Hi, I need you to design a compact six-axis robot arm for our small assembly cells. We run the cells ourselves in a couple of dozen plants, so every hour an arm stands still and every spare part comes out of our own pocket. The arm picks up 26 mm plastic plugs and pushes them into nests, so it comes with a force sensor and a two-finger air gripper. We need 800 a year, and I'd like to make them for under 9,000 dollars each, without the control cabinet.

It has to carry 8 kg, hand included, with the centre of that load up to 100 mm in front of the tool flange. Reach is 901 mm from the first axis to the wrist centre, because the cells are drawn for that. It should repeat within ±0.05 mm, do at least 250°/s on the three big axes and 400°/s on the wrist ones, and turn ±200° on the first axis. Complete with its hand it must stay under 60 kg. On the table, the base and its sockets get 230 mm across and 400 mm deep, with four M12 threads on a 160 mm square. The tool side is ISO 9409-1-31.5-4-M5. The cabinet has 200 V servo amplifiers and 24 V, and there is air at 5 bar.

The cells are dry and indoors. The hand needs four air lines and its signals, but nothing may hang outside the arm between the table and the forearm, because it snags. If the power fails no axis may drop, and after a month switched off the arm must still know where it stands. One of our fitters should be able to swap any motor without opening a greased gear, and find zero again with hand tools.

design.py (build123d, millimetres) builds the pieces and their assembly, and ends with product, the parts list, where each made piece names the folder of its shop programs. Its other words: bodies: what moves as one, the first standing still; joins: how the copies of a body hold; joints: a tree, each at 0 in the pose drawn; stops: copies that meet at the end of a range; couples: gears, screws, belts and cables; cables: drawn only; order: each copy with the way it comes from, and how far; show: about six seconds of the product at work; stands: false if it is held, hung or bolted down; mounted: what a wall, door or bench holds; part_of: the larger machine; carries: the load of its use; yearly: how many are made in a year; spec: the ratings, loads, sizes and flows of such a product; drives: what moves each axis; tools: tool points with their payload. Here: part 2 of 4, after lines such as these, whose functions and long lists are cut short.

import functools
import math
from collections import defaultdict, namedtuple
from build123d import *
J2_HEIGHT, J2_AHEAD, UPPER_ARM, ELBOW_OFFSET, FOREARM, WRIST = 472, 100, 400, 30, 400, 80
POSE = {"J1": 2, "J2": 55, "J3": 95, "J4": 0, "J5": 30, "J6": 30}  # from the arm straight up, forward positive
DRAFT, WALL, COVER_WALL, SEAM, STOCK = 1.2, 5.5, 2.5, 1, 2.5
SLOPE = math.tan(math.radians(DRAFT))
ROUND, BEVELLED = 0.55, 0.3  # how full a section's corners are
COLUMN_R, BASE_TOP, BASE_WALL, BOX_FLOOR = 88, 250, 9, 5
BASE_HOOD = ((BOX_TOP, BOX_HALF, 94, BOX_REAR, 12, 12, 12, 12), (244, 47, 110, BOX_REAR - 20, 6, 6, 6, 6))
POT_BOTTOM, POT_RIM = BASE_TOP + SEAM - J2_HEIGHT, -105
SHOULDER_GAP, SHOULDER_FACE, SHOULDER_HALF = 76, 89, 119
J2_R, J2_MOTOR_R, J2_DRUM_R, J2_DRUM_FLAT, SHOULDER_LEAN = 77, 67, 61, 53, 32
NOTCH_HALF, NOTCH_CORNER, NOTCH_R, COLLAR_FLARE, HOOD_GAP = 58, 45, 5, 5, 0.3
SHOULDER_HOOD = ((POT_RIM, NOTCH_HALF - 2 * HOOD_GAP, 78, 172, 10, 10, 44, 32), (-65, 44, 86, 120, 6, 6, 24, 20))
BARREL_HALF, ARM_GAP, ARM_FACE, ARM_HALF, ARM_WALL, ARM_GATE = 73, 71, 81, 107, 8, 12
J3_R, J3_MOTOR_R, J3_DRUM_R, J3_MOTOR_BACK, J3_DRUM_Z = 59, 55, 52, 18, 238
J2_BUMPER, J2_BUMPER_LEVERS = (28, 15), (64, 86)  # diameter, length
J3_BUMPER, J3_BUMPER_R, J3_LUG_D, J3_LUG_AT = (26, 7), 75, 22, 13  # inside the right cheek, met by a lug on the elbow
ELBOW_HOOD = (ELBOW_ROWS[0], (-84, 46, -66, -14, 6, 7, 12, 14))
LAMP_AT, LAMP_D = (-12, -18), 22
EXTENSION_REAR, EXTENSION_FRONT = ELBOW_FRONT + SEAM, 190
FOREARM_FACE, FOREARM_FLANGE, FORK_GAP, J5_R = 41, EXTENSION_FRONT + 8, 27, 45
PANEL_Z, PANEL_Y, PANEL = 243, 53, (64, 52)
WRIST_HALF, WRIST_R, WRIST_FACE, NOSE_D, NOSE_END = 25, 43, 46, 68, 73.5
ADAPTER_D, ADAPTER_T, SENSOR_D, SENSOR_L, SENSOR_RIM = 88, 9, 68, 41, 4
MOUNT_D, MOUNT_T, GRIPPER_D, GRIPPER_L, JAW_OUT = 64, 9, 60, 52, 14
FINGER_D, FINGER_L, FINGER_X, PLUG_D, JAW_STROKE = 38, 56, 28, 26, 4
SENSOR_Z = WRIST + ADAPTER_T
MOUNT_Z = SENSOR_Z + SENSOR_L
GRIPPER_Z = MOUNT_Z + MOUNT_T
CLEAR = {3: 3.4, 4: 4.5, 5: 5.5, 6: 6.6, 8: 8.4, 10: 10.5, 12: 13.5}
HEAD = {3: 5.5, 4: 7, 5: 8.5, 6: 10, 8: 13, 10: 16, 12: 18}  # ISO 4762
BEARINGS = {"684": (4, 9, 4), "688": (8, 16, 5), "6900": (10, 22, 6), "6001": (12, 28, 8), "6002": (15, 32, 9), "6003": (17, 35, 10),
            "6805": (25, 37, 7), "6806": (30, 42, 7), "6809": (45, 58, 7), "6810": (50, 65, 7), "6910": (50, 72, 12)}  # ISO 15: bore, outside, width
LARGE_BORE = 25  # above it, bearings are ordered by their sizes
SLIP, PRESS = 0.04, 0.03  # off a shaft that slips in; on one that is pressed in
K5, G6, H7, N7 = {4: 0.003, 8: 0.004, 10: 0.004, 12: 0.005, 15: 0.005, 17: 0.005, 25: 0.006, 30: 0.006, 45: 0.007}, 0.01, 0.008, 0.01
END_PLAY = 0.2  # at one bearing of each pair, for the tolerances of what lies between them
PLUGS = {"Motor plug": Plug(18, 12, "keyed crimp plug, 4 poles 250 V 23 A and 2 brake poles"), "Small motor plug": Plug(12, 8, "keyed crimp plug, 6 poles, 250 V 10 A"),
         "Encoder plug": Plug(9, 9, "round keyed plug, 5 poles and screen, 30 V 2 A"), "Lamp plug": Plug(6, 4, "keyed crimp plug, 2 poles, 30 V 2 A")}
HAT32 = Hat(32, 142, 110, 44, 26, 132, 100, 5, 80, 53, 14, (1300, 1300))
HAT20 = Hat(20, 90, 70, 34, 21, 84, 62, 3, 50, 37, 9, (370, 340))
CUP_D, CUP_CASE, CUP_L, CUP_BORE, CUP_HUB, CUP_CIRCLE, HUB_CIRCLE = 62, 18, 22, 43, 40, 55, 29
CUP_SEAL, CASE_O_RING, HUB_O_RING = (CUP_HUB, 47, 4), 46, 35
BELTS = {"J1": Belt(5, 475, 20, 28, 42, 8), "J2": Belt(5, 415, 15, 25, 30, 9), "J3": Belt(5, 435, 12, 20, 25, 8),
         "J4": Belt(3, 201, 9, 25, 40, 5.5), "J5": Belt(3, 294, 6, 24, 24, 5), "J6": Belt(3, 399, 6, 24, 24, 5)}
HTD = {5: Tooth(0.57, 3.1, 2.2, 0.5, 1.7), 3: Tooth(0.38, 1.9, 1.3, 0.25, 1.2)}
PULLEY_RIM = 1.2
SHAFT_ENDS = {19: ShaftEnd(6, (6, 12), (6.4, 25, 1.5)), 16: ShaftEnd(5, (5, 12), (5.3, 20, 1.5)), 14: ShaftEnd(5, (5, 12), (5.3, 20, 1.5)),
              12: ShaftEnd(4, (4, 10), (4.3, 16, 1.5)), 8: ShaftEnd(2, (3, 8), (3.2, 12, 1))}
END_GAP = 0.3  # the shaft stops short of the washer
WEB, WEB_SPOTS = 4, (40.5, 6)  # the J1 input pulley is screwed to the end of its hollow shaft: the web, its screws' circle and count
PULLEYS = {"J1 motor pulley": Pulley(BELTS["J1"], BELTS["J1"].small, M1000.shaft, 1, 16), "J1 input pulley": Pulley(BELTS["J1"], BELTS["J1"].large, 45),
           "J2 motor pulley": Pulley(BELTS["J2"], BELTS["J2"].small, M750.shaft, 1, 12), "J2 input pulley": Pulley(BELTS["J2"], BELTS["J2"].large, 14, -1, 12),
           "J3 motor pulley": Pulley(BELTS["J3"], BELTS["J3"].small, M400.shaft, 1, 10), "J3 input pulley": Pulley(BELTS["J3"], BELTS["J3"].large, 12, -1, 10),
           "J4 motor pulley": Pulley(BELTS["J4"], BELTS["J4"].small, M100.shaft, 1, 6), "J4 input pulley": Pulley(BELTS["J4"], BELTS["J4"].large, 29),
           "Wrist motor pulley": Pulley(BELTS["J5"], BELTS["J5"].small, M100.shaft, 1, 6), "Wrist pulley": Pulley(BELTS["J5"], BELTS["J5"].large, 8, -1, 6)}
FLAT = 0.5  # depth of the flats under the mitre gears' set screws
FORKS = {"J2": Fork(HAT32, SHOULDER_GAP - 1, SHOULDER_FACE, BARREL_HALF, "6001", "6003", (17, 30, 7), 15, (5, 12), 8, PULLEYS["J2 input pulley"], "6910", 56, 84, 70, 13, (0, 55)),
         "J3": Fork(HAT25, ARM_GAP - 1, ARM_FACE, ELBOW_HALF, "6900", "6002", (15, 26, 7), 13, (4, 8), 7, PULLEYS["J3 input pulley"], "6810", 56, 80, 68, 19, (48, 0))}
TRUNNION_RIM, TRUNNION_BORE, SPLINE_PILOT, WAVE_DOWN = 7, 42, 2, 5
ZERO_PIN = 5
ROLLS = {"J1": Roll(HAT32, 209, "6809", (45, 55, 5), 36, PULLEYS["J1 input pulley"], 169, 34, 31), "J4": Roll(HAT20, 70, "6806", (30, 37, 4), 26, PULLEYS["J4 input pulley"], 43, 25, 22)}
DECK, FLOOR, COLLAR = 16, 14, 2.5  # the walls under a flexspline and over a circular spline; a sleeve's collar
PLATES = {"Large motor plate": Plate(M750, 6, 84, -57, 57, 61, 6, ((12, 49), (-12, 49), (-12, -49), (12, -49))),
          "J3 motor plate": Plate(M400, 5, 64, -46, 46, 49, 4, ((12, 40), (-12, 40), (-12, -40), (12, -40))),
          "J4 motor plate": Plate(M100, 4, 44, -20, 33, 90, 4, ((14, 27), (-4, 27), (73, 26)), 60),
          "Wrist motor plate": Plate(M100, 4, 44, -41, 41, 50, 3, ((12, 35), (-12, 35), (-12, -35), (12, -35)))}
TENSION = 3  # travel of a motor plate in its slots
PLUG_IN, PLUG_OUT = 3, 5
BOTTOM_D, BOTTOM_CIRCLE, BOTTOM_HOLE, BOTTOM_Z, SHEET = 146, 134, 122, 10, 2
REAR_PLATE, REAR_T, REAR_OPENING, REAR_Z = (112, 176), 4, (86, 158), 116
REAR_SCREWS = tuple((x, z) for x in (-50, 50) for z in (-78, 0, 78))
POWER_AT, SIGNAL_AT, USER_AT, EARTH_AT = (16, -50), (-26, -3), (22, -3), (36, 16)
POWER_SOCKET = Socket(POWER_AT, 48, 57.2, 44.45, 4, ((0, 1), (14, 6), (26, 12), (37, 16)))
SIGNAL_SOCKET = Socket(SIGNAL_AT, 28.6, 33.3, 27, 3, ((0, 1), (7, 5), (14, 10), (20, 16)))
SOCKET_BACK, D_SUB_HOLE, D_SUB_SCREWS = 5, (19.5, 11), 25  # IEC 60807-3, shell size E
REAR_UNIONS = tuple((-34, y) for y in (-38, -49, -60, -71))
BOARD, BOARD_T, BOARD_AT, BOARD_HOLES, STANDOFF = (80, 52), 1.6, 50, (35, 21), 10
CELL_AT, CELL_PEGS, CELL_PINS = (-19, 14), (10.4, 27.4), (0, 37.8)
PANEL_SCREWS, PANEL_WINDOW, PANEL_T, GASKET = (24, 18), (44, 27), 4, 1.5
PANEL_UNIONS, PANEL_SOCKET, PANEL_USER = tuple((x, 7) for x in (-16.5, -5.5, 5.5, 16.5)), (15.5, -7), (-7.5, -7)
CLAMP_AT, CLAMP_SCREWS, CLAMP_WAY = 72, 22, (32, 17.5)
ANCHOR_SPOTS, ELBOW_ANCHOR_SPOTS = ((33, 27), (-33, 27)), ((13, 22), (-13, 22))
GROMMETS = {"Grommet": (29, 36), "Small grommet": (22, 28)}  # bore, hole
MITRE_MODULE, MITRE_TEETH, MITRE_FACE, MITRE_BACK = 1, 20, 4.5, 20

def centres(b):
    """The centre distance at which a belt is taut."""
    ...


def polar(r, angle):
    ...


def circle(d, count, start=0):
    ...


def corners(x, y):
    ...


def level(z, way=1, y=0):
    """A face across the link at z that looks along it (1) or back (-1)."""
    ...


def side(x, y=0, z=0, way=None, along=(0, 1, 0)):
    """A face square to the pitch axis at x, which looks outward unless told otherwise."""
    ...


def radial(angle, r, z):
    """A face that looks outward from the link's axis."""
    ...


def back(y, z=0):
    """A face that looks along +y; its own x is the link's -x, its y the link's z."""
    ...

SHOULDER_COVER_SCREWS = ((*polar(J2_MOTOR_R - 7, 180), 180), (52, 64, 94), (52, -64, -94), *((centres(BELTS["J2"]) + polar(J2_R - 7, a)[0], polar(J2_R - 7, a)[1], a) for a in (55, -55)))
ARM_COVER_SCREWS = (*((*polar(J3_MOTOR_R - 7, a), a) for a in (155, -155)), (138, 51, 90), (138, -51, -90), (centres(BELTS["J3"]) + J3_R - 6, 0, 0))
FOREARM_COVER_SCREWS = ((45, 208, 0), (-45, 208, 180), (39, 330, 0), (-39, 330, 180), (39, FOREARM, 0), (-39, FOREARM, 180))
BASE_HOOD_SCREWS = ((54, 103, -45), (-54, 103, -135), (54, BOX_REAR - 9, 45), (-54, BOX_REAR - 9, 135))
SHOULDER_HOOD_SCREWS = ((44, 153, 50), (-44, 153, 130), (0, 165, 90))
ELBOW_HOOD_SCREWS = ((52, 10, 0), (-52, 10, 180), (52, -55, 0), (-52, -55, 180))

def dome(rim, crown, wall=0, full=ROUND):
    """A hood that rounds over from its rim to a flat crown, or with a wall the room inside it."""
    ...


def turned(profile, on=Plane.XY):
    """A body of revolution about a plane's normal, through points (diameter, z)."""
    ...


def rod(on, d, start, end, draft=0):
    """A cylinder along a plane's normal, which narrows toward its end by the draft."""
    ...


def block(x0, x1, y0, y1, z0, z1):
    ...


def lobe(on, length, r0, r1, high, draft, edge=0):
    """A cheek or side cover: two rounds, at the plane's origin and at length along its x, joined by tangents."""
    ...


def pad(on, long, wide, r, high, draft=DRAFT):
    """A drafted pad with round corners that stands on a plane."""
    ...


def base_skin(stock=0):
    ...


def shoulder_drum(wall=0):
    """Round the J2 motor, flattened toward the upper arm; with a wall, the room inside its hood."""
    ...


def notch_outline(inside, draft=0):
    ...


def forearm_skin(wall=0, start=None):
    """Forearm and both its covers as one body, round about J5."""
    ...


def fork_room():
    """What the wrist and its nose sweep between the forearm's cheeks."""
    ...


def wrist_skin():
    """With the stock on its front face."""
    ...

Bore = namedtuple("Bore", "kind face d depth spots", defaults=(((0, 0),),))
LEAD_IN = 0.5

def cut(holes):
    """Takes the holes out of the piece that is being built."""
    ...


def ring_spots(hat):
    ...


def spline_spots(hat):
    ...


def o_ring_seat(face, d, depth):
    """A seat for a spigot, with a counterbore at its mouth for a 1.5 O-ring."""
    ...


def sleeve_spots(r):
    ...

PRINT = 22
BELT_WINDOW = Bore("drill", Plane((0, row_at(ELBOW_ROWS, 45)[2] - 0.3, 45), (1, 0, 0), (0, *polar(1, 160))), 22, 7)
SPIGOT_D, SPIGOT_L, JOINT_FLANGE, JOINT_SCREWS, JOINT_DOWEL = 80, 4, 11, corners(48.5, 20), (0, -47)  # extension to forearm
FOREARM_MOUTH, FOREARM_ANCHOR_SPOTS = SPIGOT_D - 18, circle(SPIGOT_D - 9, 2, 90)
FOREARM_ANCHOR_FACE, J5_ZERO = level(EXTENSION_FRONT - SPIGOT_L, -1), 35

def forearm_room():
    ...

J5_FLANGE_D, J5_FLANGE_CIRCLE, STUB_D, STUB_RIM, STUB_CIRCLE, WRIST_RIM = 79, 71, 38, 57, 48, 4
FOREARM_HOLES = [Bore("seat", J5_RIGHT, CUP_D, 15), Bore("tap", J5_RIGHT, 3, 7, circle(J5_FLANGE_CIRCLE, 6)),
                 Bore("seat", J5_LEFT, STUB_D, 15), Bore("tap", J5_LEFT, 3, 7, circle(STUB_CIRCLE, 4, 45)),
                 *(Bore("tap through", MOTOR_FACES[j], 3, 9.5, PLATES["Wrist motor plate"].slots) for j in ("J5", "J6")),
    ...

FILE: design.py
def make_forearm():
    with BuildPart() as forearm:
        add(forearm_skin())
        add([block(s * FOREARM_FACE, s * 90, -90, 90, FOREARM_FLANGE, 500) for s in (1, -1)], mode=Mode.SUBTRACT)
        add(fork_room(), mode=Mode.SUBTRACT)
        add(turned([(0, -1), (SPIGOT_D - SLIP, -1), (SPIGOT_D - SLIP, SPIGOT_L - LEAD_IN), (SPIGOT_D - SLIP - 2 * LEAD_IN, SPIGOT_L), (0, SPIGOT_L)], level(EXTENSION_FRONT, -1)))
        add(forearm_room(), mode=Mode.SUBTRACT)
        add([pad(back(PANEL_Y, PANEL_Z), PANEL[0] + 1, PANEL[1] + 1, 6, 5, 0), pad(back(PANEL_Y - 9, PANEL_Z), *PANEL_WINDOW, 6, 10, 0)], mode=Mode.SUBTRACT)
        cut(FOREARM_HOLES)
    return forearm.part


CARTRIDGE_D, HUB_WALL, HUB_RING, HUB_ACCESS = 24, 4, 1, 35
HUB_X = FOREARM_FACE - CUP_L
HUB_SPOTS = circle(HUB_CIRCLE, 12, 15)
NOSE_SPOTS = tuple(p for p in circle(CUP_CIRCLE, 8) if abs(p[1]) > 1)


def wrist_room():
    with BuildPart() as room:
        inner, bore = HUB_X - HUB_WALL - 2, HUB_ACCESS - 2 * STOCK
        add(turned([(0, inner), (62, inner), (70, inner - 4), (70, -13), (62, -17), (bore, -17), (bore - 2, -WRIST_HALF - PRINT), (0, -WRIST_HALF - PRINT)], side(0)))
        add(turned([(0, 20), (CARTRIDGE_D - 2 * STOCK, 20), (CARTRIDGE_D - 2 * STOCK, WRIST_FACE + PRINT), (0, WRIST_FACE + PRINT + 1)]))
    return room.part


GREASE_HOLE = Bore("tap through", level(-WRIST_R, -1), 5, 8.5)  # to the mitre gears
WRIST_HOLES = [Bore("sink", side(WRIST_HALF), CUP_D + 2, WRIST_HALF - HUB_X - 1.5), Bore("seat", side(HUB_X + 1.5), CUP_HUB, 1.5),
               Bore("seat", side(-WRIST_HALF), BEARINGS["6805"][1] + H7, BEARINGS["6805"][2] + END_PLAY), Bore("sink", side(7 - WRIST_HALF), HUB_ACCESS, 2),
               Bore("sink", side(HUB_X - HUB_WALL - 2, way=-1), HUB_ACCESS, 2), Bore("drill", side(HUB_X - HUB_WALL, way=-1), CLEAR[3], HUB_WALL, HUB_SPOTS),
               *o_ring_seat(level(WRIST_FACE), CARTRIDGE_D, 18), Bore("tap", level(WRIST_FACE), 3, 8.5, NOSE_SPOTS),
               Bore("ream", side(-WRIST_HALF, 0, -J5_ZERO), ZERO_PIN, 4), GREASE_HOLE]


def make_wrist():
    with BuildPart() as wrist:
        add(wrist_skin())
        add([wrist_room(), block(-50, 50, -50, 50, WRIST_FACE, 60)], mode=Mode.SUBTRACT)
        cut(WRIST_HOLES)
    return wrist.part


# ================================================================ moulded covers
Cover = namedtuple("Cover", "outside room face")


def cover(outer, inner, face, spots, screw):
    """A shell's outside and its room, with a notch of even wall for each screw."""
    def notches(wide, start):
        return [pad(Plane(face.location * Pos(x, y, start) * Rot(0, 0, a) * Pos(15, 0)), 30 + wide, wide, wide / 2 - 0.1, 50, -1.5) for x, y, a in spots]

    with BuildPart() as outside:
        add(outer)
        add(notches(HEAD[screw] + 2, COVER_WALL), mode=Mode.SUBTRACT)
        cut([Bore("drill", face.offset(COVER_WALL), CLEAR[screw], COVER_WALL, spots)])
    with BuildPart() as room:
        add(inner)
        add(notches(HEAD[screw] + 6, -1), mode=Mode.SUBTRACT)
    return Cover(outside.part, room.part, face)


def moulded(c):
    with BuildPart() as shell:
        add(c.outside)
        add(c.room, mode=Mode.SUBTRACT)
    return shell.part


def side_cover(belt, r0, r1, high, edge, spots):
    w = COVER_WALL
    return cover(lobe(Plane.XY, centres(belt), r0, r1, high, 7, edge), lobe(Plane.XY, centres(belt), r0 - w, r1 - w, high - w, 7, edge - w), Plane.XY, spots, 4)


def hood(rows, full, spots):
    return cover(dome(*rows, 0, full), dome(*rows, COVER_WALL, full), level(rows[0][0], math.copysign(1, rows[1][0] - rows[0][0])), spots, 4)


def shoulder_cover():
    return side_cover(BELTS["J2"], J2_MOTOR_R, J2_R, SHOULDER_HALF - SHOULDER_FACE, 12, SHOULDER_COVER_SCREWS)


def upper_arm_cover():
    return side_cover(BELTS["J3"], J3_MOTOR_R, J3_R, ARM_HALF - ARM_FACE, 10, ARM_COVER_SCREWS)


def forearm_cover():
    """Open at the rear, where it meets the forearm's flange."""
    rear = FOREARM_FLANGE + 0.5
    with BuildPart() as keep:
        with BuildSketch(Plane.XZ):
            Polygon((FOREARM_FACE, rear), (91, rear + 50 * SLOPE), (91, 500), (FOREARM_FACE, 500), align=None)
        extrude(amount=90, both=True)
    land = pad(side(FOREARM_FACE, 0, FOREARM + J5_R - 1.5), 7.2, 2, 0.1, 1)  # for the gate
    return cover((forearm_skin() & keep.part) + land, forearm_skin(COVER_WALL) & block(FOREARM_FACE, 90, -90, 90, 0, 500), side(FOREARM_FACE), FOREARM_COVER_SCREWS, 3)


def base_hood():
    return hood(BASE_HOOD, ROUND, BASE_HOOD_SCREWS)


def shoulder_hood():
    """The top of the motor drum, open at both ends, with a dome over the rear of the pot."""
    half, corner = NOTCH_HALF - HOOD_GAP, NOTCH_R + HOOD_GAP
    with BuildPart() as fillets:
        with BuildSketch(back(0, POT_RIM)):
            for s in (1, -1):
                Polygon(*[(s * (half - corner), -1), (s * (half + 1), -1), (s * (half + 1), corner)][::s], align=None)
        extrude(amount=180)
    outer = (shoulder_drum() & notch_outline(HOOD_GAP, 0.5)) + dome(*SHOULDER_HOOD)
    inner = (shoulder_drum(COVER_WALL) & block(-half - 1, half + 1, 0, 200, POT_RIM - 1, 0)) + dome(*SHOULDER_HOOD, COVER_WALL)
    c = cover(outer, inner, level(POT_RIM), SHOULDER_HOOD_SCREWS, 4)
    return c._replace(room=c.room + fillets.part)


def elbow_hood():
    return hood(ELBOW_HOOD, BEVELLED, ELBOW_HOOD_SCREWS)


def make_shoulder_cover():
    return moulded(shoulder_cover())


def make_upper_arm_cover():
    return moulded(upper_arm_cover())


def make_forearm_cover():
    return moulded(forearm_cover())


def make_base_hood():
    return moulded(base_hood())


def make_shoulder_hood():
    return moulded(shoulder_hood())


def make_elbow_hood():
    return moulded(elbow_hood())


# ================================================================ turned pieces, hidden ones
# outside and inside: (diameter, up to z) from z = start on; every edge that leads in has a chamfer.
Round = namedtuple("Round", "start outside inside holes flats keyways", defaults=((), (), (), ()))
EDGE = 0.4


def contour(start, steps, way, edge=EDGE):
    """Points (diameter, z) along stepped diameters: way is 1 outside and -1 in a bore."""
    points = []
    for k, (d, end) in enumerate(steps):
        for z, other, into in ((start, k - 1, 1), (end, k + 1, -1)):
            step = way * (d - steps[other][0]) / 2 if 0 <= other < len(steps) else edge
            c = min(edge, step)
            points += [(d - 2 * way * c, z), (d, z + into * c)][::into] if c > 0 else [(d, z)]
        start = end
    return [p for p, q in zip(points, [None, *points]) if q is None or math.dist(p, q) > 1e-6]


def keyway(d, wide, long, z):
    with BuildPart() as room:
        with BuildSketch(side(d / 2 - 0.6 * wide, 0, z)):
            SlotOverall(long, wide, rotation=90)
        extrude(amount=wide)
    return room.part


def lathed(r):
    inside = contour(r.start, r.inside, -1) if r.inside else [(0, r.start), (0, r.outside[-1][1])]
    with BuildPart() as piece:
        add(turned(contour(r.start, r.outside, 1) + inside[::-1]))
        for d, z0, z1 in r.flats:
            add(block(d / 2 - FLAT, d, -d, d, z0, z1), mode=Mode.SUBTRACT)
        for way in r.keyways:
            add(keyway(*way), mode=Mode.SUBTRACT)
        if r.holes:
            cut(r.holes)
    return piece.part


def sunk(face, screw, sink, through, spots):
    """Counterbored holes for cap screws."""
    return Bore("drill", face, CLEAR[screw], through, spots), Bore("sink", face, {3: 6, 4: 8, 5: 9.5}[screw], sink, spots)


def pulley_wide(p):
    return p.belt.width + 2 + 0.5 * (p.belt.width < 9)


def hub_long(p):
    return p.key + 0.5


def shaft_end(p, shoulder, way=1):
    """Where the seat of a pulley ends, the keyway that runs out there, and the thread in that end."""
    e, end = SHAFT_ENDS[p.bore], shoulder + way * (hub_long(p) - END_GAP)
    return end, (p.bore, e.key, 2 * p.key, end), Bore("tap", level(end, way), e.screw[0], e.screw[1])


def journal(bearing):
    return BEARINGS[bearing][0] + K5[BEARINGS[bearing][0]]


def key_z(f):
    return f.gap - WAVE_DOWN - f.hat.wave / 2


def input_shaft(f):
    """The seal's track is a little under the journal, so that the bearing passes it freely."""
    floor, belt, (bore, _, wide) = f.gap - f.hat.length, f.cheek + f.pulley.belt.start, BEARINGS[f.near]
    end, way, thread = shaft_end(f.pulley, belt)
    return Round(floor - BEARINGS[f.far][2], ((journal(f.far), floor), (f.seat - 0.4, f.gap - WAVE_DOWN - f.hat.wave - 1), (f.seat + PRESS, f.gap - WAVE_DOWN), (f.seat + 6, f.gap - SPLINE_PILOT),
                                              (journal(f.near), f.gap - SPLINE_PILOT + wide), (bore - SLIP, belt), (f.pulley.bore - G6, end)),
                 holes=(thread,), keyways=((f.seat, *f.key, key_z(f)), way))


def jacking_threads(end, thick, d):
    return Bore("tap through", level(end), 4, thick, circle(d, 2))


def input_flange(f):
    _, outside, wide = BEARINGS[f.near]
    start, end = f.gap - SPLINE_PILOT, f.cheek + f.flange
    return Round(start, ((f.hat.cup + 4 - SLIP, f.cheek), (f.hat.spline + 4, end)), ((outside + H7, start + wide + END_PLAY), (f.seal[1] - 3, end - f.seal[2]), (f.seal[1], end)),
                 (*sunk(level(end), f.hat.screw, f.hat.screw, f.flange, spline_spots(f.hat)), jacking_threads(end, f.flange, f.hat.inner_circle)))


def trunnion(f):
    bore, _, wide = BEARINGS[f.support]
    end = f.cheek + TRUNNION_RIM
    return Round(f.half - wide, ((bore - G6, f.half + END_PLAY), (f.stub - SLIP, f.cheek), (f.rim, end)), ((TRUNNION_BORE, end),),
                 (*sunk(level(end), f.hat.screw, f.hat.screw, TRUNNION_RIM, circle(f.circle, 6, 30)), jacking_threads(end, TRUNNION_RIM, f.circle)))


def sleeve(r):
    top = r.face + r.hat.length + FLOOR
    return Round(r.start - 3, ((r.sleeve, top - 5), (r.sleeve + 1.9, top), (r.sleeve + 18, top + COLLAR)), ((r.way, top + COLLAR),), (Bore("drill", level(top + COLLAR), CLEAR[3], COLLAR, sleeve_spots(r)),))


CUP_PILOT, CUP_WAVE, PILOT_Z, CARTRIDGE_RIM = 1.5, (2.5, 8.5), 12, 3
J6_FACE = WRIST_FACE + CARTRIDGE_RIM
WRIST_BELT = FOREARM_FACE + BELTS["J5"].start
WAVE_SEAT = 6.023  # 6 s6, in the wave generator's H7 bore
J5_SPACER = (8, 10.4, 2)  # keeps the pulley clear of the input flange over the shaft's end play
J5_PULLEY_Z = CUP_PILOT - BEARINGS["688"][2] - J5_SPACER[2]
J5_END, PINION_END = shaft_end(PULLEYS["Wrist pulley"], J5_PULLEY_Z, -1), shaft_end(PULLEYS["Wrist pulley"], WRIST_BELT)
MITRE_TOE, SMALL_SEAT, SMALL_JOURNAL = 8, BEARINGS["688"][1] + H7, journal("688")
# ISO 9409-1-31.5-4-M5 tool flange
TOOL_D, TOOL_RECESS, TOOL_SPOTS, TOOL_DOWEL = 40, 20, circle(31.5, 4, 45), (polar(31.5 / 2, 0),)
FLANGE_SPOTS = tuple(HUB_SPOTS[k] for k in (2, 3, 5, 6, 8, 9))
SENSOR_SPOTS, MOUNT_SPOTS, GRIPPER_SPOTS, HAND_PILOT = circle(78, 4), circle(48, 4, 45), circle(44, 2, 90), 12
FINGER_SINK = 16
J6_ZERO = Bore("ream", radial(75, NOSE_D / 2, NOSE_END - 4), 3, 3)  # at zero a two-pin gauge spans from it to the flange's dowel
ROUNDS = {
    **{f"{j} {name}": shape(f) for j, f in FORKS.items() for name, shape in (("input shaft", input_shaft), ("input flange", input_flange), ("trunnion", trunnion))},
    **{f"{j} sleeve": sleeve(r) for j, r in ROLLS.items()},
    "J5 input shaft": Round(J5_END[0], ((8 - G6, CUP_PILOT - 5), (SMALL_JOURNAL, CUP_PILOT), (10, CUP_WAVE[0]), (WAVE_SEAT, PILOT_Z), (journal("684"), 17)), holes=J5_END[2:], keyways=J5_END[1:2]),
    "J6 input shaft": Round(MITRE_TOE - J6_FACE, ((8 - G6, MITRE_BACK - J6_FACE), (SMALL_JOURNAL, CUP_PILOT), (10, CUP_WAVE[0]), (WAVE_SEAT, CUP_WAVE[1])),
                            flats=((8, MITRE_TOE - J6_FACE, MITRE_BACK - J6_FACE - 1),)),
    "Pinion shaft": Round(MITRE_TOE, ((8 - G6, MITRE_BACK), (SMALL_JOURNAL, WRIST_BELT - 1), (10.4, WRIST_BELT), (8 - G6, PINION_END[0])),
                          holes=PINION_END[2:], flats=((8, MITRE_TOE, MITRE_BACK - 1),), keyways=PINION_END[1:2]),
    "J5 input flange": Round(-4.7, ((22, -WRIST_RIM), (J5_FLANGE_D, 0), (CUP_BORE - SLIP, CUP_PILOT)), ((13, CUP_PILOT - 5), (SMALL_SEAT, CUP_PILOT)),
                             (Bore("drill", level(0), CLEAR[3], WRIST_RIM, circle(J5_FLANGE_CIRCLE, 6)), Bore("tap through", level(0), 3, WRIST_RIM, circle(CUP_CIRCLE, 8)),
                              Bore("sink", level(0), 14, WRIST_RIM + 0.5, [(0, y) for y, z, _ in FOREARM_COVER_SCREWS if z == FOREARM]))),
    "J6 cartridge": Round(MITRE_BACK - J6_FACE, ((CARTRIDGE_D - SLIP, -CARTRIDGE_RIM), (CUP_D - SLIP, 0), (CUP_BORE - SLIP, CUP_PILOT)),
                          ((SMALL_SEAT, MITRE_BACK - J6_FACE + 5), (13, CUP_PILOT - 5), (SMALL_SEAT, CUP_PILOT)), (Bore("drill", level(0), CLEAR[3], CARTRIDGE_RIM, NOSE_SPOTS),)),
    "J5 trunnion": Round(WRIST_HALF - 7, ((journal("6805"), WRIST_HALF), (28.5, FORK_GAP), (STUB_D - SLIP, FOREARM_FACE), (STUB_RIM, FOREARM_FACE + WRIST_RIM)),
                         ((SMALL_SEAT, MITRE_BACK + 5), (13, FOREARM_FACE + WRIST_RIM - 5), (SMALL_SEAT, FOREARM_FACE + WRIST_RIM)), (Bore("drill", level(FOREARM_FACE + WRIST_RIM), CLEAR[3], WRIST_RIM, circle(STUB_CIRCLE, 4, 45)),)),
    "Wrist nose": Round(WRIST_FACE + 0.5, ((NOSE_D, NOSE_END - 1.5), (NOSE_D - 2, NOSE_END)), ((CUP_D, J6_FACE + CUP_CASE), (TOOL_D + 4, J6_FACE + CUP_CASE + 1), (TOOL_D + 1, NOSE_END)),
                        (*sunk(level(NOSE_END), 3, 3.5, NOSE_END - J6_FACE - CUP_CASE, NOSE_SPOTS), J6_ZERO)),
    "Tool flange": Round(J6_FACE + CUP_L - CUP_PILOT, ((TOOL_RECESS - SLIP, J6_FACE + CUP_L), (TOOL_D, WRIST)), ((10, WRIST - 6), (TOOL_RECESS, WRIST)),
                         (*sunk(level(WRIST), 3, 4, 9, FLANGE_SPOTS), Bore("tap through", level(WRIST), 5, 9, TOOL_SPOTS), Bore("ream", level(WRIST), 5, 10, TOOL_DOWEL))),
    "Sensor adapter": Round(WRIST - 4, ((TOOL_RECESS - SLIP, WRIST), (ADAPTER_D, SENSOR_Z)), ((HAND_PILOT, SENSOR_Z),),
                            (*sunk(level(SENSOR_Z), 5, 5.5, ADAPTER_T, TOOL_SPOTS), Bore("tap through", level(SENSOR_Z), 4, ADAPTER_T, SENSOR_SPOTS), Bore("ream", level(SENSOR_Z), 5, ADAPTER_T + 1, TOOL_DOWEL))),
    "Gripper adapter": Round(MOUNT_Z, ((MOUNT_D, GRIPPER_Z),), ((HAND_PILOT, GRIPPER_Z),),
                             (*sunk(level(GRIPPER_Z), 4, 4.5, MOUNT_T, MOUNT_SPOTS), Bore("tap through", level(GRIPPER_Z), 4, MOUNT_T, GRIPPER_SPOTS))),
}


def make_j2_input_shaft():
    return lathed(ROUNDS["J2 input shaft"])


def make_j2_input_flange():
    return lathed(ROUNDS["J2 input flange"])


def make_j2_trunnion():
    return lathed(ROUNDS["J2 trunnion"])


def make_j3_input_shaft():
    return lathed(ROUNDS["J3 input shaft"])


def make_j3_input_flange():
    return lathed(ROUNDS["J3 input flange"])


def make_j3_trunnion():
    return lathed(ROUNDS["J3 trunnion"])


def make_j1_sleeve():
    return lathed(ROUNDS["J1 sleeve"])


def make_j4_sleeve():
    return lathed(ROUNDS["J4 sleeve"])


def make_j5_input_shaft():
    return lathed(ROUNDS["J5 input shaft"])


def make_j6_input_shaft():
    return lathed(ROUNDS["J6 input shaft"])


def make_pinion_shaft():
    return lathed(ROUNDS["Pinion shaft"])


def make_j5_input_flange():
    return lathed(ROUNDS["J5 input flange"])


def make_j6_cartridge():
    return lathed(ROUNDS["J6 cartridge"])


def make_j5_trunnion():
    return lathed(ROUNDS["J5 trunnion"])


def make_wrist_nose():
    return lathed(ROUNDS["Wrist nose"])


def make_tool_flange():
    return lathed(ROUNDS["Tool flange"])


def make_sensor_adapter():
    return lathed(ROUNDS["Sensor adapter"])


def make_gripper_adapter():
    return lathed(ROUNDS["Gripper adapter"])


FINGER_TIP, FINGER_SLOT, FINGER_VEE = 6, (18, 3), 120  # the slot keys it to its jaw, and the vee centres round work
FINGER = Round(-FINGER_SLOT[1], ((FINGER_D, FINGER_L),), ((HAND_PILOT, 4), (CLEAR[5], FINGER_L - FINGER_SINK), (10, FINGER_L)))
VEE_ROOT = PLUG_D / 2 / math.sin(math.radians(FINGER_VEE / 2)) - FINGER_X


def make_finger():
    with BuildPart() as finger:
        with BuildSketch(Plane.XZ) as half:
            with BuildLine():
                outside = [*contour(FINGER.start, FINGER.outside, 1)[:2], (FINGER_D, FINGER_L)]
                Polyline([(d / 2, z) for d, z in outside + contour(FINGER.start, FINGER.inside, -1)[::-1]], close=True)
            make_face()
            fillet(half.vertices().group_by(Axis.X)[-1].sort_by(Axis.Y)[-1], FINGER_TIP)
        revolve(axis=Axis.Z)
        with BuildSketch():
            Rectangle(2 * FINGER_D, FINGER_SLOT[0])
        extrude(amount=FINGER.start, mode=Mode.SUBTRACT)
        lips = finger.edges().filter_by(Axis.X).group_by(Axis.Z)[0]
        pilot = finger.edges().filter_by(GeomType.CIRCLE).filter_by_position(Axis.Z, -LEAD_IN, LEAD_IN).group_by(SortBy.RADIUS)[0]
        chamfer(lips + pilot, LEAD_IN)
        with BuildSketch():
            x, y = polar(FINGER_D / 2, FINGER_VEE / 2)
            Polygon((VEE_ROOT, 0), (VEE_ROOT - x, y), (VEE_ROOT - x, -y), align=None)
        extrude(amount=FINGER_L, mode=Mode.SUBTRACT)
    return finger.part


# ================================================================ pulleys and belts
def tip_d(belt, teeth):
    return round(belt.pitch * teeth / math.pi - 2 * HTD[belt.pitch].line, 2)


def pulley_blank(p):
    wide, bore, holes = pulley_wide(p), ((p.bore, pulley_wide(p)),), ()
    if p.outer:
        recess = SHAFT_ENDS[p.bore].washer[1] + 1
        bore = ((p.bore, hub_long(p)), (recess, wide)) if p.outer > 0 else ((recess, wide - hub_long(p)), *bore)
    elif p == ROLLS["J1"].pulley:
        bore, holes = ((p.bore, wide - WEB), (ROLLS["J1"].bore - 1, wide)), (Bore("drill", level(wide), CLEAR[3], WEB, circle(*WEB_SPOTS)),)
    return Round(0, ((round(tip_d(p.belt, p.teeth) + p.belt.pitch + 0.5), wide),), bore, holes)


def hub_keyway(p):
    """Its width, and its depth from the axis."""
    wide = SHAFT_ENDS[p.bore].key
    return wide, p.bore / 2 + 0.4 * wide + 0.3


def groove_spots(p):
    tooth = HTD[p.belt.pitch]
    return circle(tip_d(p.belt, p.teeth) - 2 * tooth.deep + tooth.groove, p.teeth, 180 / p.teeth)


def pulley(p):
    """HTD grooves that open through rounded tips, and one rim: the two pulleys of a belt have their rims on opposite sides."""
    blank = pulley_blank(p)
    with BuildSketch() as teeth:
        Circle(tip_d(p.belt, p.teeth) / 2)
        with Locations(*groove_spots(p)):
            Circle(HTD[p.belt.pitch].groove / 2, mode=Mode.SUBTRACT)
        fillet([v for v in teeth.vertices() if abs(v.Y) > 0.1 and math.hypot(v.X, v.Y) > tip_d(p.belt, p.teeth) / 2 - 0.001], HTD[p.belt.pitch].tip)
    with BuildPart() as wheel:
        add(lathed(blank))
        with BuildSketch(level(PULLEY_RIM)):
            Circle(blank.outside[0][0])
            add(teeth.sketch, mode=Mode.SUBTRACT)
        extrude(amount=pulley_wide(p), mode=Mode.SUBTRACT)
        if p.outer:
            wide, deep = hub_keyway(p)
            add(block(0, deep, -wide / 2, wide / 2, 0, pulley_wide(p)), mode=Mode.SUBTRACT)
    return wheel.part


def make_j1_motor_pulley():
    return pulley(PULLEYS["J1 motor pulley"])


def make_j1_input_pulley():
    return pulley(PULLEYS["J1 input pulley"])


def make_j2_motor_pulley():
    return pulley(PULLEYS["J2 motor pulley"])


def make_j2_input_pulley():
    return pulley(PULLEYS["J2 input pulley"])


def make_j3_motor_pulley():
    return pulley(PULLEYS["J3 motor pulley"])


def make_j3_input_pulley():
    return pulley(PULLEYS["J3 input pulley"])


def make_j4_motor_pulley():
    return pulley(PULLEYS["J4 motor pulley"])


def make_j4_input_pulley():
    return pulley(PULLEYS["J4 input pulley"])


def make_wrist_motor_pulley():
    return pulley(PULLEYS["Wrist motor pulley"])


def make_wrist_pulley():
    return pulley(PULLEYS["Wrist pulley"])

def belt_z(p):
    """From the motor's face to the belt, which runs 0.2 or more clear of both rims."""
    return p.belt.start + pulley_wide(p) - PULLEY_RIM - 0.2 - p.belt.width


def motor_shoulder(p):
    return belt_z(p) - 0.2 - PULLEY_RIM


def make_belt(b):
    """The belt's back, lying on the tips of both pulleys; its teeth are left off."""
    r0, r1, thick = tip_d(b, b.small) / 2, tip_d(b, b.large) / 2, HTD[b.pitch].back
    with BuildPart() as belt:
        add(lobe(Plane.XY, centres(b), r0 + thick, r1 + thick, b.width, 0))
        add(lobe(Plane.XY, centres(b), r0, r1, b.width, 0), mode=Mode.SUBTRACT)
    return belt.part


# ================================================================ plates, cut from sheet
Flat = namedtuple("Flat", "outline thick holes", defaults=((),))


def sheet(flat):
    with BuildPart() as plate:
        extrude(flat.outline, flat.thick)
        if flat.holes:
            cut(flat.holes)
    return plate.part


def motor_plate(p):
    with BuildSketch() as outline:
        with Locations((p.tongue / 2, (p.left + p.right) / 2)):
            RectangleRounded(p.long + p.tongue, p.right - p.left, 3)
        Circle(p.clip, mode=Mode.INTERSECT)
        if p.tongue:
            with Locations((centres(BELTS["J4"]), 0)):
                Circle(ROLLS["J4"].sleeve / 2 + TENSION, mode=Mode.SUBTRACT)
        Circle(p.motor.pilot / 2 + 0.1, mode=Mode.SUBTRACT)
        with Locations(*p.slots):
            SlotCenterToCenter(TENSION, CLEAR[p.screw], mode=Mode.SUBTRACT)
    spacers = [(centres(BELTS["J4"]) + y, x) for x, y in ELBOW_ANCHOR_SPOTS if p.tongue]
    return Flat(outline.sketch, p.thick, (Bore("tap through", level(p.thick), p.motor.screw, p.thick, (*circle(p.motor.circle, 4, 45), *spacers)),))


def bottom_plate():
    with BuildSketch() as outline:
        Circle(BOTTOM_D / 2)
        with Locations(*circle(BOTTOM_CIRCLE, 4, 45)):
            Circle(CLEAR[4] / 2, mode=Mode.SUBTRACT)
    return Flat(outline.sketch, SHEET)


STANDOFF_SPOTS = tuple((x, BOARD_AT + y) for x, y in corners(*BOARD_HOLES))


def socket_spots(s):
    return tuple((s.at[0] + u, s.at[1] + v) for u, v in corners(s.spacing / 2, s.spacing / 2))


def d_sub_spots(x, y):
    return (x - D_SUB_SCREWS / 2, y), (x + D_SUB_SCREWS / 2, y)


def connector_plate():
    with BuildSketch() as outline:
        RectangleRounded(*REAR_PLATE, 5)
        for d, spots in ((CLEAR[4], REAR_SCREWS), *((s.shell + 0.5, (s.at,)) for s in (POWER_SOCKET, SIGNAL_SOCKET))):
            with Locations(*spots):
                Circle(d / 2, mode=Mode.SUBTRACT)
        with Locations(USER_AT):
            RectangleRounded(*D_SUB_HOLE, 2, mode=Mode.SUBTRACT)
    top = level(REAR_T)
    return Flat(outline.sketch, REAR_T, (*(Bore("tap through", top, s.screw, REAR_T, socket_spots(s)) for s in (POWER_SOCKET, SIGNAL_SOCKET)), Bore("tap through", top, 3, REAR_T, d_sub_spots(*USER_AT)),
                                         Bore("tap fine", top, 8, REAR_T, REAR_UNIONS), Bore("tap through", top, 4, REAR_T, (EARTH_AT,)), Bore("drill", top, 4.2, REAR_T, STANDOFF_SPOTS)))


def harness_anchor(spots, grommet):
    """Holds the harness beside J1 or J4, so that its twist doesn't reach the connectors."""
    with BuildSketch() as outline:
        r = GROMMETS[grommet][1] / 2
        Polygon(*spots, (1 - r, -5), (-5, 1 - r), (5, 1 - r), (r - 1, -5), align=None)
        offset(amount=6)
        Circle(r, mode=Mode.SUBTRACT)
        with Locations(*spots):
            Circle(CLEAR[4] / 2, mode=Mode.SUBTRACT)
    return Flat(outline.sketch, SHEET)


def ring_plate(bore, outside, screw, spots, thick=SHEET):
    with BuildSketch() as outline:
        Circle(outside / 2)
        Circle(bore / 2, mode=Mode.SUBTRACT)
        with Locations(*spots):
            Circle(CLEAR[screw] / 2, mode=Mode.SUBTRACT)
    return Flat(outline.sketch, thick)


def forearm_anchor():
    return ring_plate(GROMMETS["Small grommet"][1], SPIGOT_D - 1, 3, FOREARM_ANCHOR_SPOTS)


def screw_ring(hat):
    """Spreads the load of a reducer's sixteen screw heads over the casting."""
    wide = HEAD[hat.screw] + 2
    return ring_plate(hat.inner_circle - wide, hat.inner_circle + wide, hat.screw, spline_spots(hat))


def hub_ring():
    return ring_plate(HUB_CIRCLE - 8, HUB_ACCESS - 0.4, 3, HUB_SPOTS, HUB_RING)


def user_plate():
    with BuildSketch() as outline:
        RectangleRounded(PANEL[0] - 7, PANEL[1] - 7, 4)
        with Locations(*corners(*PANEL_SCREWS)):
            Circle(CLEAR[3] / 2, mode=Mode.SUBTRACT)
        with Locations(PANEL_USER):
            RectangleRounded(*D_SUB_HOLE, 2, mode=Mode.SUBTRACT)
    return Flat(outline.sketch, PANEL_T, (Bore("tap fine", level(PANEL_T), 8, PANEL_T, (*PANEL_UNIONS, PANEL_SOCKET)), Bore("tap through", level(PANEL_T), 3, PANEL_T, d_sub_spots(*PANEL_USER))))


def user_gasket():
    with BuildSketch() as outline:
        RectangleRounded(*PANEL, 6)
        RectangleRounded(*PANEL_WINDOW, 6, mode=Mode.SUBTRACT)
        with Locations(*corners(*PANEL_SCREWS)):
            Circle(CLEAR[3] / 2, mode=Mode.SUBTRACT)
    return Flat(outline.sketch, GASKET)


def make_large_motor_plate():
    return sheet(motor_plate(PLATES["Large motor plate"]))


def make_j3_motor_plate():
    return sheet(motor_plate(PLATES["J3 motor plate"]))


def make_j4_motor_plate():
    return sheet(motor_plate(PLATES["J4 motor plate"]))


def make_wrist_motor_plate():
    return sheet(motor_plate(PLATES["Wrist motor plate"]))


def make_bottom_plate():
    return sheet(bottom_plate())


def make_connector_plate():
    return sheet(connector_plate())


def make_harness_anchor():
    return sheet(harness_anchor(ANCHOR_SPOTS, "Grommet"))


def make_elbow_anchor():
    return sheet(harness_anchor(ELBOW_ANCHOR_SPOTS, "Small grommet"))


def make_forearm_anchor():
    return sheet(forearm_anchor())


def make_j1_screw_ring():
    return sheet(screw_ring(HAT32))


def make_j4_screw_ring():
    return sheet(screw_ring(HAT20))


def make_j5_screw_ring():
    return sheet(hub_ring())


def make_user_plate():
    return sheet(user_plate())


def make_user_gasket():
    return sheet(user_gasket())


def make_battery_board():
    with BuildPart() as board:
        with BuildSketch():
            Rectangle(*BOARD)
            with Locations(*corners(*BOARD_HOLES), *((CELL_AT[0] + x, CELL_AT[1]) for x in CELL_PEGS)):
                Circle(1.6, mode=Mode.SUBTRACT)
            with Locations(*((CELL_AT[0] + x, CELL_AT[1]) for x in CELL_PINS)):
                Circle(0.8, mode=Mode.SUBTRACT)
        extrude(amount=BOARD_T)
    return board.part


# ================================================================ bought units, to their outer sizes
def tube(bore, outside, z0, z1):
    return turned([(bore, z0), (outside, z0), (outside, z1), (bore, z1)])


def revolved(*profile):
    with BuildPart() as piece:
        add(turned(profile))
    return piece.part


def make_ring(bore, outside, high):
    return revolved((bore, 0), (outside, 0), (outside, high), (bore, high))


def make_screw(standard, d, length):
    cap, button = HEAD[d], (1.9 if d < 6 else 1.75) * d
    head, tip = {"ISO4762": [(cap, 0), (cap, 0.9 * d), (0.9 * cap, d), (0, d)], "ISO7380": [(button, 0), (button, 0.1 * d), (1.5 * d, 0.38 * d), (0.9 * d, 0.55 * d), (0, 0.55 * d)],
                 "ISO4026": [(0, 0)]}[standard], 0.12 * min(d, 5)
    with BuildPart() as screw:
        add(turned([(0, -length), (d - 2 * tip, -length), (d, tip - length), (d, 0), *head]))
        with BuildSketch(level(head[-1][1])):
            RegularPolygon({"ISO4762": 0.4, "ISO7380": 0.32, "ISO4026": 0.25}[standard] * d, 6, major_radius=False)
        extrude(amount=-0.4 * d, mode=Mode.SUBTRACT)
    return screw.part


def make_dowel(d, length):
    return lathed(Round(0, ((d, length),)))


def make_key(wide, long):
    """DIN 6885 A, tight in the shaft's keyway."""
    with BuildPart() as key:
        with BuildSketch():
            SlotOverall(long, wide + PRESS / 2, rotation=90)
        extrude(amount=wide)
    return key.part


def make_pulley_key(wide, long):
    """DIN 6885 AB, with its square end at y = 0; tight in shaft and pulley."""
    with BuildPart() as key:
        add(make_key(wide, 2 * long))
        split(bisect_by=Plane.XZ)
    return key.part


def make_bearing_ring(name, outer):
    """Balls are left out, or in the large thin-section bearings drawn as a ridge on the inner ring."""
    bore, outside, wide = BEARINGS[name]
    between = bore + 0.32 * (outside - bore)
    small, large = (between + 0.4, outside) if outer else (bore, between)
    land = small if outer else large
    race = [(land, wide / 2 - 1), (land + (outside - bore) / 4, wide / 2), (land, wide / 2 + 1)]
    out, within = contour(0, ((large, wide),), 1, 0.2), contour(0, ((small, wide),), -1, 0.2)
    (within if outer else out)[2:2] = race * (bore > LARGE_BORE)
    return revolved(*out, *within[::-1])


def make_lip_seal(bore, outside, wide):
    wall = min(3, (outside - bore) / 3.5)
    return revolved((bore + 1, 0), (outside - 1, 0), (outside + 0.2, 0.5), (outside + 0.2, wide - 0.5), (outside - 1, wide), (outside - wall, wide), (outside - wall, 1.5),
                    (bore + wall + 1, 1.5), (bore + wall, wide - 1), (bore - 0.6, wide - 1), (bore - 0.6, wide - 2))


def o_ring_d(hat):
    return hat.outer_circle - 2 * hat.screw - 4


def o_ring_groove(bore, cord, z, way):
    """Squeezes the cord by 20%, and is filled to 74%."""
    return tube(bore - cord / 3, bore + 7 * cord / 3, z, z + 0.8 * way * cord)


def make_o_ring(bore, cord):
    with BuildPart() as ring:
        Torus((bore + cord) / 2, cord / 2)
    return ring.part


def make_flexspline(hat):
    """The thin cup with its diaphragm, and the crossed roller bearing's outer ring."""
    with BuildPart() as part:
        add(turned([(hat.mouth, 0), (hat.outside - 1, 0), (hat.outside - SLIP, 0.5), (hat.outside - SLIP, hat.ring), (hat.spline + 0.1, hat.ring), (hat.spline + 0.1, hat.ring - 4),
                    (hat.spline + 6.1, hat.ring - 7), (hat.spline + 0.1, hat.ring - 10), (hat.spline + 0.1, 2.5), (hat.cup + 1.6, 2.5), (hat.cup + 1.6, hat.length - 4), (hat.cup, hat.length - 4), (hat.cup, 2), (hat.mouth, 2)]))
        add(o_ring_groove(o_ring_d(hat), 1.5, 0, 1), mode=Mode.SUBTRACT)
        cut([Bore("drill", level(hat.ring), CLEAR[hat.screw], hat.ring, ring_spots(hat))])
    return part.part


def spline_threads(hat):
    return [Bore("tap through", level(hat.length), hat.screw, 13, spline_spots(hat))]


def make_circular_spline(hat):
    """The rigid toothed ring, and the crossed roller bearing's inner ring."""
    d = hat.spline - SLIP
    with BuildPart() as part:
        add(turned([(hat.cup + 6, 3.5), (d, 3.5), (d, hat.ring - 10), (d + 6, hat.ring - 7), (d, hat.ring - 4), (d, hat.length - 0.5), (d - 1, hat.length), (hat.cup + 4, hat.length),
                    (hat.cup + 4, hat.length - 3), (hat.cup + 1.8, hat.length - 3), (hat.cup + 1.8, hat.length - WAVE_DOWN - hat.wave), (hat.cup + 6, hat.length - WAVE_DOWN - hat.wave)]))
        add(o_ring_groove(hat.cup + 5.5, 1, hat.length, -1), mode=Mode.SUBTRACT)
        cut(spline_threads(hat))
    return part.part


def wave_disc(hat, bore):
    top, d = hat.length - WAVE_DOWN, hat.cup - 0.2
    return turned([(bore, top - hat.wave), (d, top - hat.wave), (d, top), (d - 8, top), (d - 8, top - 3), (bore + 8, top - 3), (bore + 8, top), (bore + 1, top), (bore, top - 0.5)])


def make_wave_generator(f):
    with BuildPart() as part:
        add(wave_disc(f.hat, f.seat))
        add(block(0, f.seat / 2 + 0.4 * f.key[0] + 0.3, -(f.key[0] + PRESS) / 2, (f.key[0] + PRESS) / 2, 0, f.hat.length), mode=Mode.SUBTRACT)
    return part.part


WEB_THREADS = [Bore("tap through", level(ROLLS["J1"].start + WEB - ROLLS["J1"].face, -1), 3, 8, circle(*WEB_SPOTS))]


def make_hollow_wave_generator(r):
    """J1's takes its pulley on a pilot and six screws; J4's is pressed into its pulley."""
    (bore, _, wide), screwed = BEARINGS[r.bearing], r == ROLLS["J1"]
    start, end = r.start - r.face, r.hat.length + wide + 1
    seat = [] if screwed else [(r.pulley.bore + 2 * PRESS, start + pulley_wide(r.pulley))]
    with BuildPart() as part:
        add(lathed(Round(start + WEB * screwed, (*seat, (bore - SLIP, -wide), (journal(r.bearing), 0), (bore + 3, r.hat.length), (journal(r.bearing), end)), ((r.bore, end),), WEB_THREADS * screwed)))
        add(wave_disc(r.hat, bore + 1))
    return part.part


CUP_ROLLERS, CUP_FLOOR = 11.3, 9.5


def make_cup_case():
    with BuildPart() as case:
        add(lathed(Round(0, ((CUP_D - SLIP, CUP_CASE),), ((CUP_BORE, CUP_CASE - CUP_SEAL[2]), (CUP_SEAL[1], CUP_CASE)), sunk(level(CUP_CASE), 3, 2, CUP_CASE, circle(CUP_CIRCLE, 8)))))
        add([turned([(CUP_BORE - 1, CUP_ROLLERS - 2.5), (CUP_BORE + 4, CUP_ROLLERS), (CUP_BORE - 1, CUP_ROLLERS + 2.5)]), o_ring_groove(CASE_O_RING, 1, 0, 1)], mode=Mode.SUBTRACT)
    return case.part


HUB_THREADS = [Bore("tap through", level(CUP_L), 3, 7, HUB_SPOTS)]


def make_cup_output():
    """Cup and output hub, with a seat for the input shaft's pilot bearing."""
    d, seat, floor = CUP_BORE - 0.15, BEARINGS["684"][1] + H7, PILOT_Z + BEARINGS["684"][2] + END_PLAY
    with BuildPart() as hub:
        add(turned([(d - 1.2, 2), (d, 2), (d, CUP_ROLLERS - 2), (d + 4, CUP_ROLLERS), (d, CUP_ROLLERS + 2), (CUP_HUB - SLIP, CUP_ROLLERS + 2), (CUP_HUB - SLIP, CUP_L - EDGE), (CUP_HUB - 1, CUP_L),
                    (TOOL_RECESS, CUP_L), (TOOL_RECESS, CUP_L - 2), (0, CUP_L - 2), (0, 17.5), (7.5, 17.5), (7.5, floor), (seat, floor), (seat, CUP_FLOOR), (d - 1.2, CUP_FLOOR)]))
        add(o_ring_groove(HUB_O_RING, 1, CUP_L, -1), mode=Mode.SUBTRACT)
        cut(HUB_THREADS)
    return hub.part


def make_cup_wave_generator():
    return lathed(Round(CUP_WAVE[0], ((CUP_BORE - 1.55, CUP_WAVE[1]),), ((6, CUP_WAVE[1]),)))


MITRE_SCREW = 16
MITRE_THREADS = [Bore("tap through", side(7.5, 0, MITRE_SCREW), 3, 4)]


def make_mitre_gear():
    """A straight mitre gear, its cone's apex at the origin."""
    m, cone = MITRE_MODULE, MITRE_MODULE * MITRE_TEETH / math.sqrt(2)

    def on_cone(along, up, aside=0):
        k = along / cone
        return Vector((along + up * k) / math.sqrt(2), aside * k, (along - up * k) / math.sqrt(2))

    rim = [on_cone(cone - MITRE_FACE, -2 * m), on_cone(cone - MITRE_FACE, m), on_cone(cone, m), on_cone(cone, -2.5 * m)]
    flank = ((-1.25, 0.4), (-0.6, 0.63), (0, 0.85), (0.5, 1.06), (1.2, 1.48))
    gap = Solid.make_loft([Wire.make_polygon([on_cone(along, m * up, s * m * half) for s in (1, -1) for up, half in flank[::s]]) for along in (cone - MITRE_FACE - 1, cone + 1)], True)
    with BuildPart() as gear:
        add(turned([(8, rim[0].Z), *((2 * p.X, p.Z) for p in rim), (15, rim[-1].Z), (15, MITRE_BACK - 0.5), (10.4, MITRE_BACK - 0.5), (10.4, MITRE_BACK), (8, MITRE_BACK)]))
        add([gap.rotate(Axis.Z, 360 * k / MITRE_TEETH) for k in range(MITRE_TEETH)], mode=Mode.SUBTRACT)
        cut(MITRE_THREADS)
    return gear.part


def motor_sockets(m):
    """The mouths of the power and the encoder socket, side by side on the motor's tail."""
    wide, long, _ = PLUGS[m.plug]
    return [side(m.side / 2, y, -m.stator - m.brake - long / 2 - 2) for y in (wide / 2 - 0.5, -7)]


def make_plug(name, tight=PRESS):
    """Keyed by a cut corner, or if round by a flat, and a little wider than its socket, whose mouth is at z = 0."""
    wide, long, _ = PLUGS[name]
    with BuildPart() as plug:
        with BuildSketch(level(-PLUG_IN)) as outline:
            if wide == long:
                Circle((wide + tight) / 2)
                with Locations((0, 0.6)):
                    Rectangle(2 * wide, wide, mode=Mode.INTERSECT)
            else:
                Rectangle(wide + tight, long)
                chamfer(outline.vertices().sort_by(Axis((0, 0, 0), (1, 1, 0)))[0], 1.5)
        extrude(amount=PLUG_IN + PLUG_OUT)
    return plug.part


def make_stator(m):
    clear = m.circle / math.sqrt(8) - HEAD[m.screw] / 2 - 0.75
    with BuildPart() as stator:
        with BuildSketch():
            Rectangle(m.side, m.side)
            Circle(m.corner / 2, mode=Mode.INTERSECT)
        extrude(amount=-m.stator)
        with BuildSketch(level(-m.flange)):
            with Locations(*corners(clear + 20, clear + 20)):
                RectangleRounded(40, 40, HEAD[m.screw] / 2)
        extrude(amount=-m.stator, mode=Mode.SUBTRACT)
        add(rod(Plane.XY, m.pilot - SLIP, 0, 2.5))
        add([rod(Plane.XY, m.shaft + 0.1, -m.stator, 0), rod(Plane.XY, m.shaft + 4.1, -m.flange - 5, 3), rod(Plane.XY, m.side / 2 + 1, 6 - m.stator, -m.flange - 4)], mode=Mode.SUBTRACT)
        cut([Bore("drill", Plane.XY, CLEAR[m.screw], m.flange, circle(m.circle, 4, 45))])
    return stator.part


def motor_pulley(m):
    return next(p for p in PULLEYS.values() if p.bore == m.shaft and p.outer > 0)


def rotor_end(m):
    return shaft_end(motor_pulley(m), motor_shoulder(motor_pulley(m)))


def make_rotor(m):
    """Shaft, magnets, brake disc and code disc."""
    disc, code, (end, way, thread) = -m.stator - 4, -m.stator - m.brake - 4, rotor_end(m)
    with BuildPart() as rotor:
        add(lathed(Round(code - 2, ((m.shaft, -m.stator / 2), (m.shaft + 4, motor_shoulder(motor_pulley(m))), (m.shaft - G6, end)), holes=(thread,), keyways=(way,))))
        add([rod(Plane.XY, m.side / 2, 6.1 - m.stator, -m.flange - 4.1), rod(Plane.XY, 0.7 * m.side, disc - 2, disc), rod(Plane.XY, 0.45 * m.side, code - 1, code)])
    return rotor.part


def make_brake(m):
    top, room = -m.stator, 0.7 * m.side + 2
    return revolved((room, top), (m.side - 2, top), (m.side - 2, top - m.brake), (m.shaft + 2, top - m.brake), (m.shaft + 2, top - 6.3), (room, top - 6.3))


def make_encoder(m):
    top = -m.stator - m.brake
    with BuildPart() as encoder:
        add(rod(Plane.XY, max(0.7 * m.side, 36), top, top - m.encoder))
        fillet(encoder.edges().sort_by(Axis.Z)[0], 2)
        add(block(0, m.side / 2, -12.5, PLUGS[m.plug].wide + 0.5, top, top - PLUGS[m.plug].long - 4))
        add([rod(Plane.XY, 0.5 * m.side, top, top - m.encoder + 3), *(make_plug(name, 0).moved(mouth.location) for name, mouth in zip((m.plug, "Encoder plug"), motor_sockets(m)))], mode=Mode.SUBTRACT)
    return encoder.part


def make_panel_socket(s):
    """A round receptacle with a square flange and a key."""
    with BuildPart() as socket:
        with BuildSketch():
            RectangleRounded(s.flange, s.flange, 3)
        extrude(amount=2)
        add(turned([(0, -SOCKET_BACK), (s.shell, -SOCKET_BACK), (s.shell, 16), (s.shell - 4, 16), (s.shell - 4, 5), (0, 5)]))
        add(block(-1, 1, s.shell / 2 - 3, s.shell / 2 - 1, 5, 15))
        add([rod(Plane((x, y, 0)), 1.6, 5, 12) for ring in s.pins for x, y in circle(*ring)])
        cut([Bore("drill", level(2), CLEAR[s.screw], 2, corners(s.spacing / 2, s.spacing / 2))])
    return socket.part


def make_user_socket():
    """A 15-pole D-sub."""
    with BuildPart() as socket:
        with BuildSketch() as shell:
            Trapezoid(17.8, 8.3, 80)
            fillet(shell.vertices(), 2.5)
        extrude(amount=7)
        add([pad(Plane.XY, 30.8, 12.5, 1, 1, 0), pad(level(0, -1), D_SUB_HOLE[0] - 0.5, D_SUB_HOLE[1] - 0.5, 2, SOCKET_BACK, 0)])
        cut([Bore("drill", level(1), CLEAR[3], 1, d_sub_spots(0, 0)), Bore("drill", level(7), 1, 4, [(2.3 * (k - 2.25 + abs(row) / 2), 2 * row) for row in (-1, 0, 1) for k in range(5)])])
    return socket.part


LUG_T, LUG_L = 1.2, 9


def make_earth_lug():
    with BuildPart() as lug:
        add([rod(Plane.XY, 8, 0, LUG_T), block(-2, 2, 0, LUG_L, 0, LUG_T), block(-2, 2, 5, LUG_L, 0, 3.5)])
        add(rod(Plane.XY, 4.3, 0, LUG_T), mode=Mode.SUBTRACT)
    return lug.part


def make_grommet(bore, neck):
    lip = neck + 5
    return revolved((bore + 2, -3), (lip - 3, -3), (lip, 0), (neck, 0), (neck, SHEET), (lip, SHEET), (lip - 3, SHEET + 3), (bore + 2, SHEET + 3), (bore, SHEET + 2), (bore, -2))


def make_cable_bush():
    """Lines the mouth of a trunnion."""
    with BuildPart() as bush:
        add(turned([(TRUNNION_BORE - 3, -12), (TRUNNION_BORE - 1, -12), (TRUNNION_BORE + 2 * PRESS, -11), (TRUNNION_BORE + 2 * PRESS, 0), (TRUNNION_BORE + 6, 0), (TRUNNION_BORE + 6, 1), (TRUNNION_BORE - 3, 1)]))
        fillet(bush.edges().group_by(Axis.Z)[-1].sort_by(SortBy.LENGTH).filter_by(GeomType.CIRCLE)[0], 2)
    return bush.part


def make_spacer(d, long):
    """Hexagonal, with a stud at one end and a thread in the other."""
    with BuildPart() as spacer:
        with BuildSketch():
            RegularPolygon(HEAD[d] / 2, 6, major_radius=False)
        extrude(amount=long)
        add(rod(Plane.XY, d, -6, 0))
        cut([Bore("tap through", level(long), d, 9)])
    return spacer.part


def make_window_plug():
    d = BELT_WINDOW.d
    return revolved((0, 1.5), (d + 3, 1.5), (d + 5, 0), (d + 0.2, 0), (d + 0.2, -3), (d - 1, -4), (d - 5, -4), (d - 5, -1), (0, -1))


UNION_OUT, UNION_IN = 7, 7


def make_union():
    with BuildPart() as union:
        add(turned([(3.2, -UNION_IN), (6.8, -UNION_IN), (6.8, -5), (8, -5), (8, UNION_OUT), (3.2, UNION_OUT)]))
        with BuildSketch():
            RegularPolygon(4.5, 6, major_radius=False, rotation=30)
            Circle(2, mode=Mode.SUBTRACT)
        extrude(amount=3)
    return union.part


CELL_D, CELL_L = 17, 33.5  # IEC 17335


def make_cell_holder():
    """Its contact springs, pins and pegs are left off."""
    with BuildPart() as holder:
        add(pad(Plane.XY, 43, 19, 1, 13, 0))
        add([rod(side(-CELL_L / 2, 0, 10, 1), CELL_D, 0, CELL_L), *(block(s * 6, s * CELL_L / 2, -10, 10, 6, 15) for s in (1, -1))], mode=Mode.SUBTRACT)
    return holder.part


def make_cell():
    return lathed(Round(-CELL_L / 2, ((CELL_D, CELL_L / 2 - 1), (6, CELL_L / 2))))


def make_sensor_socket():
    return revolved((0, -UNION_IN), (6.8, -UNION_IN), (6.8, -5), (8, -5), (8, 0), (11, 0), (11, 3), (9, 3), (9, UNION_OUT), (0, UNION_OUT))


LAMP_SOCKET = level(-9, -1)


def make_lamp():
    with BuildPart() as lamp:
        add(rod(Plane.XY, LAMP_D, 0, 11))
        fillet(lamp.edges().sort_by(Axis.Z)[-1], 8)
        add(rod(Plane.XY, 16, -9, 0))
        add(make_plug("Lamp plug", 0).moved(LAMP_SOCKET.location), mode=Mode.SUBTRACT)
    return lamp.part


def make_stop_bumper():
    """Urethane on a steel bush."""
    return lathed(Round(0, (J2_BUMPER,), ((CLEAR[10], J2_BUMPER[1]),)))


J3_BUMPER_THREAD = [Bore("tap through", level(J3_BUMPER[1]), 8, J3_BUMPER[1])]


def make_j3_bumper():
    """Urethane on a tapped steel core."""
    return lathed(Round(0, (J3_BUMPER,), holes=J3_BUMPER_THREAD))


def make_harness_clamp():
    wide, high = CLAMP_WAY
    with BuildPart() as clamp:
        with BuildSketch(Plane.YZ):
            Rectangle(2 * CLAMP_SCREWS + 8, 4, align=(Align.CENTER, Align.MIN))
            RectangleRounded(wide + 4, high + 5.5, 1.5, align=(Align.CENTER, Align.MIN))
            with Locations((0, 4 + high / 2)):
                RectangleRounded(wide, high, 3, mode=Mode.SUBTRACT)
        extrude(amount=4, both=True)
        cut([Bore("drill", level(4), CLEAR[3], 4, ((0, CLAMP_SCREWS), (0, -CLAMP_SCREWS)))])
    return clamp.part


TIE_FACE = Plane((50, 38, 292), (0, 0, 1), (1, 1, 0)).offset(12)
COVER_TIE_FACE, COLUMN_TIE_FACE = Plane((-45, 38, 250), (0, 0, 1), (-0.8, 1, 0)).offset(14.5), radial(-25, COLUMN_R + 7, 155)


def tie_mount(face, skin):
    """Its foam back follows what it is stuck on."""
    with BuildPart() as mount:
        add(pad(face.offset(-12), 16, 14, 3, 12, 6))
        add([skin, block(-10, 10, -2, 2, -2.7, -1.5).moved(face.location)], mode=Mode.SUBTRACT)
    return mount.part


def make_tie_mount():
    return tie_mount(TIE_FACE, forearm_skin())


def make_cover_tie_mount():
    return tie_mount(COVER_TIE_FACE, forearm_skin())


def make_column_tie_mount():
    return tie_mount(COLUMN_TIE_FACE, base_skin())


def make_ferrite():
    with BuildPart() as ferrite:
        Cylinder(11, 32)
        fillet(ferrite.edges().filter_by(GeomType.CIRCLE), 3)
        Hole(2.5)
    return ferrite.part


def make_cable_tie():
    with BuildPart() as tie:
        with BuildSketch(Plane.XZ):
            with Locations((0, 1.5)):
                RectangleRounded(18, 8, 2)
                RectangleRounded(16, 6, 1, mode=Mode.SUBTRACT)
        extrude(amount=1.8, both=True)
    return tie.part


SENSOR_THREADS = [Bore("tap through", level(SENSOR_L), 4, 9, MOUNT_SPOTS)]
SENSOR_GLAND = radial(-POSE["J6"], SENSOR_D / 2 + 10, 24)
